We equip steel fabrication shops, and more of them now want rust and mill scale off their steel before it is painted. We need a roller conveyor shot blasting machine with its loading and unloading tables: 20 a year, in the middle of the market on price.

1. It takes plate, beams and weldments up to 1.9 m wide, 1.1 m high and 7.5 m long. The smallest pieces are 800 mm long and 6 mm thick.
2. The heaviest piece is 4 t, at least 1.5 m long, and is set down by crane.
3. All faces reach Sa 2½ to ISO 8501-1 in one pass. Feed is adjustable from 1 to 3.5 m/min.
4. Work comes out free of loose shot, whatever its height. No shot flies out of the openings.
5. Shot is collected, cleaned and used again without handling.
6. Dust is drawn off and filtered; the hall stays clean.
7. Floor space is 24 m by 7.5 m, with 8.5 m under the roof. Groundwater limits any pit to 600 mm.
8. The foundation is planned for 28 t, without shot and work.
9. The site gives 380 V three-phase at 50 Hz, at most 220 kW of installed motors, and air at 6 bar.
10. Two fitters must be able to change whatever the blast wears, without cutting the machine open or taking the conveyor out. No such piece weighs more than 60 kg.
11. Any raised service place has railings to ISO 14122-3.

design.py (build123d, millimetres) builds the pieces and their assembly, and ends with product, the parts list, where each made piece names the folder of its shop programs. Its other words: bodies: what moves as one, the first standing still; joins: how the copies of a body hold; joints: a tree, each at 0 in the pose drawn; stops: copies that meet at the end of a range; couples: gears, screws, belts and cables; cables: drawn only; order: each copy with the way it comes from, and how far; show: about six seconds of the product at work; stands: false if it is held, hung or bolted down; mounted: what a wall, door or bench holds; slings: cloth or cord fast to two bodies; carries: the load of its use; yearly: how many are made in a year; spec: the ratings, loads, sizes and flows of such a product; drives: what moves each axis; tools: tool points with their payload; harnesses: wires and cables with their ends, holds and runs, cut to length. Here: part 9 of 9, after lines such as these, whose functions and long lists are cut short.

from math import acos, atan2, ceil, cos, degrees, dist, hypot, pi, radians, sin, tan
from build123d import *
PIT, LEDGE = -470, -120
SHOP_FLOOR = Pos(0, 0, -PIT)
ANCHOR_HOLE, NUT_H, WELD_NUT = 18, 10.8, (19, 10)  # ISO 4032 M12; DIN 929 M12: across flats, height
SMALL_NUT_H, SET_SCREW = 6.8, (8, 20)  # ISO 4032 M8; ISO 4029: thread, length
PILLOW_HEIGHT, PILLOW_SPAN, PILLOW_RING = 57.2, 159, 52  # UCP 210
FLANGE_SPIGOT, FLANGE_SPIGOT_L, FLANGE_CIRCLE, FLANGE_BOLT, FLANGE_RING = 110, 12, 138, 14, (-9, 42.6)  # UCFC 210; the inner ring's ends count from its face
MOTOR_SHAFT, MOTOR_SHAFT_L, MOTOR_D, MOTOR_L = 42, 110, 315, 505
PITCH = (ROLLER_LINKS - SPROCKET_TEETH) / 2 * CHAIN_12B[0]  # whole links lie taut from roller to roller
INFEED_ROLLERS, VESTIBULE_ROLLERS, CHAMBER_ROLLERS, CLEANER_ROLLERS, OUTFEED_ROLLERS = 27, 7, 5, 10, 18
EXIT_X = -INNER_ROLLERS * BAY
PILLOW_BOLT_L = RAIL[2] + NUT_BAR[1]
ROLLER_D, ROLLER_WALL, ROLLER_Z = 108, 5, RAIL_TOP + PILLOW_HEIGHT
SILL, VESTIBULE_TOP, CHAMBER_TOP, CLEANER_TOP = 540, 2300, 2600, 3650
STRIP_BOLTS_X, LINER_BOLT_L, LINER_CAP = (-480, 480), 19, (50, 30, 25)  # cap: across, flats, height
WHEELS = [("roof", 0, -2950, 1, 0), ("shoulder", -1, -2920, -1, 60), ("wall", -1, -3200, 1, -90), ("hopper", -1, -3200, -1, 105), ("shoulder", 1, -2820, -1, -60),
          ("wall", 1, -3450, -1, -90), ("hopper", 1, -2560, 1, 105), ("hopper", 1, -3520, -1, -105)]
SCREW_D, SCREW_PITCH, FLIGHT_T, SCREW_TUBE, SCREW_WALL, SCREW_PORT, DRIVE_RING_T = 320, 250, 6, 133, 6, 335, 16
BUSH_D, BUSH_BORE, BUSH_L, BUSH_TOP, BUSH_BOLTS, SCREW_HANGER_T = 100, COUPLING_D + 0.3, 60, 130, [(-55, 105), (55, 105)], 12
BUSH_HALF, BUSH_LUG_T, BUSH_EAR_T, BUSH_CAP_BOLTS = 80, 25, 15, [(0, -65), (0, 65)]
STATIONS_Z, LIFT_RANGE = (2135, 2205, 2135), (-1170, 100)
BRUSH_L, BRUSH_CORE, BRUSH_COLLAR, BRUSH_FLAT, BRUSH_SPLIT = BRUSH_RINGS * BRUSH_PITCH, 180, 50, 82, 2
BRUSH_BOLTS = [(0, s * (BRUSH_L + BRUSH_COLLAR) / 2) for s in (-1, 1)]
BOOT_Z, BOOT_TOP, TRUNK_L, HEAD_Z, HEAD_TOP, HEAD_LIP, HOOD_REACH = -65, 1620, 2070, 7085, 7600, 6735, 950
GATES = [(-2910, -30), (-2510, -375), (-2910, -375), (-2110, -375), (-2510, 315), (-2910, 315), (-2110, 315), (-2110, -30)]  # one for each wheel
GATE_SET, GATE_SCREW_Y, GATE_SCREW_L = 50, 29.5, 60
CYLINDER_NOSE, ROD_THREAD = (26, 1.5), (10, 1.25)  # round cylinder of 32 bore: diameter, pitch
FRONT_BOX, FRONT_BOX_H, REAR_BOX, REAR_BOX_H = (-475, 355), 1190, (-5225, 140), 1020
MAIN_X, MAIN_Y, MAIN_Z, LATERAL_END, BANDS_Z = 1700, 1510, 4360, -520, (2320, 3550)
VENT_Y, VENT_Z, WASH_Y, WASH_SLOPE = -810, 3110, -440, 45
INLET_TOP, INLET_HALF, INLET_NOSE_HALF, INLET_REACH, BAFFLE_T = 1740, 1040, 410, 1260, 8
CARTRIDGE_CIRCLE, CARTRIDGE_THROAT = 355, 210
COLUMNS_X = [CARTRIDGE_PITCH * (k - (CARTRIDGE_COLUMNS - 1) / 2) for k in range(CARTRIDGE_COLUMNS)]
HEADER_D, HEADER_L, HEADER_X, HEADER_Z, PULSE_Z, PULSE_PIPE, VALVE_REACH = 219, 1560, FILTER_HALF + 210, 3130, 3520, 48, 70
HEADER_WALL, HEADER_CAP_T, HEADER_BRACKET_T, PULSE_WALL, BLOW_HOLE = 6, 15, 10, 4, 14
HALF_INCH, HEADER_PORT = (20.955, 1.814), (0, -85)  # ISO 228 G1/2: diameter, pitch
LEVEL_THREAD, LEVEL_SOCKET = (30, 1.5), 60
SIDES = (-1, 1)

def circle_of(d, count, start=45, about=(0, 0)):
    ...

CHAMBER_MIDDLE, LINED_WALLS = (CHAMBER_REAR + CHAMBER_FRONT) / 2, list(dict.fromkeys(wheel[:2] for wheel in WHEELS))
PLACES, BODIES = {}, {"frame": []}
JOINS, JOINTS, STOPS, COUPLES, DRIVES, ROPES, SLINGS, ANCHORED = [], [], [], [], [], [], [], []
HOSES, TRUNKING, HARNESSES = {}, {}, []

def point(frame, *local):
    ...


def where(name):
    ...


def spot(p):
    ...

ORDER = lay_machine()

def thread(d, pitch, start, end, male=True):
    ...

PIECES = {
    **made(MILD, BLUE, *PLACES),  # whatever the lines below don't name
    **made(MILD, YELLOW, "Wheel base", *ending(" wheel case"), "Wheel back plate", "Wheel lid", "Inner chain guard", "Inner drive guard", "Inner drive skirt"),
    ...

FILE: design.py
THREADS = {
    "Pillow block": [thread(16, 2, (s * PILLOW_SPAN / 2, 0, -PILLOW_HEIGHT), (s * PILLOW_SPAN / 2, 0, -PILLOW_HEIGHT - PILLOW_BOLT_L)) for s in SIDES],
    **{piece: [thread(FLANGE_BOLT, 2, (x, 0, z), (x, -FLANGE_BOLT, z)) for x, z in circle_of(FLANGE_CIRCLE, 4)] for piece in ("Flange bearing", "Chamber bearing")},
    "Wheel motor shaft": [thread(16, 2, (0, MOTOR_SHAFT_L, 0), (0, MOTOR_SHAFT_L - 36, 0), False)],
    "Brush half": [thread(12, 1.75, (*BRUSH_BOLTS[1], SCREW_TUBE / 2), (*BRUSH_BOLTS[1], BRUSH_FLAT), False)],
    "Gate cylinder": [thread(*CYLINDER_NOSE, (0, 0, 0), (-14, 0, 0))],
    "Level sensor": [thread(*LEVEL_THREAD, (0, 0, 0), (0, 0, -20))],
    "Gate rod": [thread(*ROD_THREAD, (-15, 0, 0), (-27, 0, 0))],
    **{piece: [thread(*HALF_INCH, (0, 0, 0), (0, -12, 0))] for piece in ("Header regulator", "Drain cock")},
    "Cartridge": [thread(8, 1.25, (*p, 0), (*p, 10)) for p in circle_of(CARTRIDGE_CIRCLE, 3)],
    "Liner bolt": [thread(12, 1.75, (0, 0, 0), (0, 0, -LINER_BOLT_L))],
    "Set screw": [thread(SET_SCREW[0], 1.25, (0, 0, SET_SCREW[1]), (0, 0, 0))],
    "Weld nut M12": [thread(12, 1.75, (0, 0, 0), (0, 0, WELD_NUT[1]), False)],
    "Hanger bush": [*(thread(12, 1.75, (0, *p), (-BUSH_LUG_T, *p), False) for p in BUSH_BOLTS), *(thread(12, 1.75, (*p, 0), (*p, BUSH_LUG_T), False) for p in BUSH_CAP_BOLTS)],
}
RUNNING = {**{f"wheel {k + 1}": -3600 for k in range(len(WHEELS))}, "fan 1": 3600, "fan 2": 3600, "blower": -3600,
           "long screw": 1080, "cross screw": 1080, "separator screw": -1080, "elevator": -1080, "sweep": -1440, "brush": -1440}
FEED_TURN, PAYLOAD, BIN_FILL = 1080, 5000, 3000
LIFT_DRAG = 2000  # newtons of shot caught in brush, guides and shutters, on top of the carriages' own 660 kg

product = {
    "name": "Roller conveyor shot blasting machine",
    "yearly": 20,
    "pieces": {piece: {**entry, **({"threads": THREADS[piece]} if piece in THREADS else {})} for piece, entry in PIECES.items()},
    "bodies": BODIES,
    "joins": JOINS,
    "joints": JOINTS,
    "stops": STOPS,
    "couples": COUPLES,
    "slings": SLINGS,
    "drives": DRIVES,
    # The work's weight bears through the rollers' axes; rolling it takes about 130 N m of a section's 480.
    "tools": [{"on": "Wear roller tube-3", "at": point(SHOP_FLOOR, CHAMBER_MIDDLE, 0, ROLLER_Z), "payload_kg": PAYLOAD}],
    # Supplies, from a cabinet that stands apart: 380 V three-phase 50 Hz, 380 A; 220 V 1 A for the pulse controller, which gives its valves 24 V DC; 24 V DC 5 A for gate valves and sensors.
    # Star-delta starters: eight wheels and two fans, 15 kW 29 A each, 7 x 6 mm2. Inverters: three conveyor motors, 0.75 kW 2 A each, 4 x 1.5 mm2 screened.
    # Contactors: elevator 7.5 kW 15 A and three screws 5.5 kW 12 A each, 4 x 4 mm2; blower 5.5 kW 12 A, 4 x 2.5 mm2; brush and sweep 2.2 kW 5 A each,
    # and the lift 1.5 kW 3.7 A reversing, with two more cores for its brake, 1.5 mm2.
    # Outputs: eight gate valves, 9 x 0.25 mm2; the pulse controller and its four valves, 0.75 mm2.
    # Inputs: a stop button at the entrance, two at the exit, one on the platform, and a cord switch on each table
    # (two channels; they shut the gates and cut all drives), the light sensor that opens the gates for the work,
    # the filter door's interlock (it stops fans and pulses), both lift limits, the bin's low level sensor, and speed sensors on the boot pulley and both lower screws, 4 x 0.5 mm2 each.
    # In the cabinet each motor has its own circuit breaker and overload relay, and the 220 V and 24 V lines have their fuses. All lines end in four terminal boxes, whose earth terminals bond the housings.
    # Plant air, 6 bar: one coupler on the valve island, with two 8 mm lines to each gate cylinder, and one on the pulse header.
    "cables": ROPES,
    "harnesses": HARNESSES,
    "order": ORDER,
    "show": [{"move": {"lift drive": -430, **{f"gate {k + 1}": GATE_SET for k in range(len(GATES))}, "spreader": 10}, "seconds": 1.5},
             {"move": {**RUNNING, **{f"{section} drive": -FEED_TURN for section in ("infeed", "inner", "outfeed")}, "work": radians(FEED_TURN) * ROLLER_D / 2},
              "seconds": 4, "steady": True},
             {"move": {"lift drive": 0, **{f"gate {k + 1}": 0 for k in range(len(GATES))}, "spreader": 0}, "seconds": 1.5}],
    "carries": [{"on": [f"Roller tube-{k + 1}" for k in range(INFEED_ROLLERS)], "newtons": 9.81 * PAYLOAD},
                {"on": ["Deck plate-1"], "newtons": 2000}, {"on": ["Bin floor-1"], "newtons": 9.81 * BIN_FILL}],
    "stands": False,
    "mounted": ANCHORED,
    "spec": {"grams": 22000000,  # an estimate, without shot and work
             "size": [round((INFEED_ROLLERS + OUTFEED_ROLLERS) * PITCH) - EXIT_X, None, HEAD_TOP - PIT], "volts": 380, "watts": 188000,
             "mates": [["Wheel back plate-1", "IEC 160 B5 bell"], ["Wheel disc-1", "keyed hub 42"], ["Infeed rail-1", "UCP 210 frame"], ["Lift beam-1", "UCP 210 frame"],
                       ["Screw socket-1", "keyed hub 45"], ["Single sprocket-1", "keyed hub 45"], ["Drive sprocket-1", "keyed hub 40"], ["Cage pulley-1", "keyed hub 55"]],
             "work": [{"drive": "lift drive", "by": "motor", "out": "brush lift", "travel": LIFT_RANGE[1] - LIFT_RANGE[0], "newtons": LIFT_DRAG, "rated": 2000000},
                      {"drive": "gate 1", "by": "fluid", "out": "gate 1", "travel": GATE_SET, "newtons": 150, "rated": 370}],
             "loads": [{"in": "Header tube-1", "bar": 6}],
             "flows": [{"of": "air", "bar": 0.025, "in": spot((FRONT_BOX[0], VENT_Y, VESTIBULE_TOP + 20)), "out": spot((MAIN_X, MAIN_Y, INLET_TOP + 20)), "bore": 200},  # extraction
                       {"of": "air", "bar": 6, "in": point(SHOP_FLOOR * where("Header regulator-1"), 0, 145, 0),
                        "out": point(SHOP_FLOOR * where("Blow pipe-1"), COLUMNS_X[0], 0, (PULSE_WALL - PULSE_PIPE) / 2), "bore": 10}]},  # pulse air
}
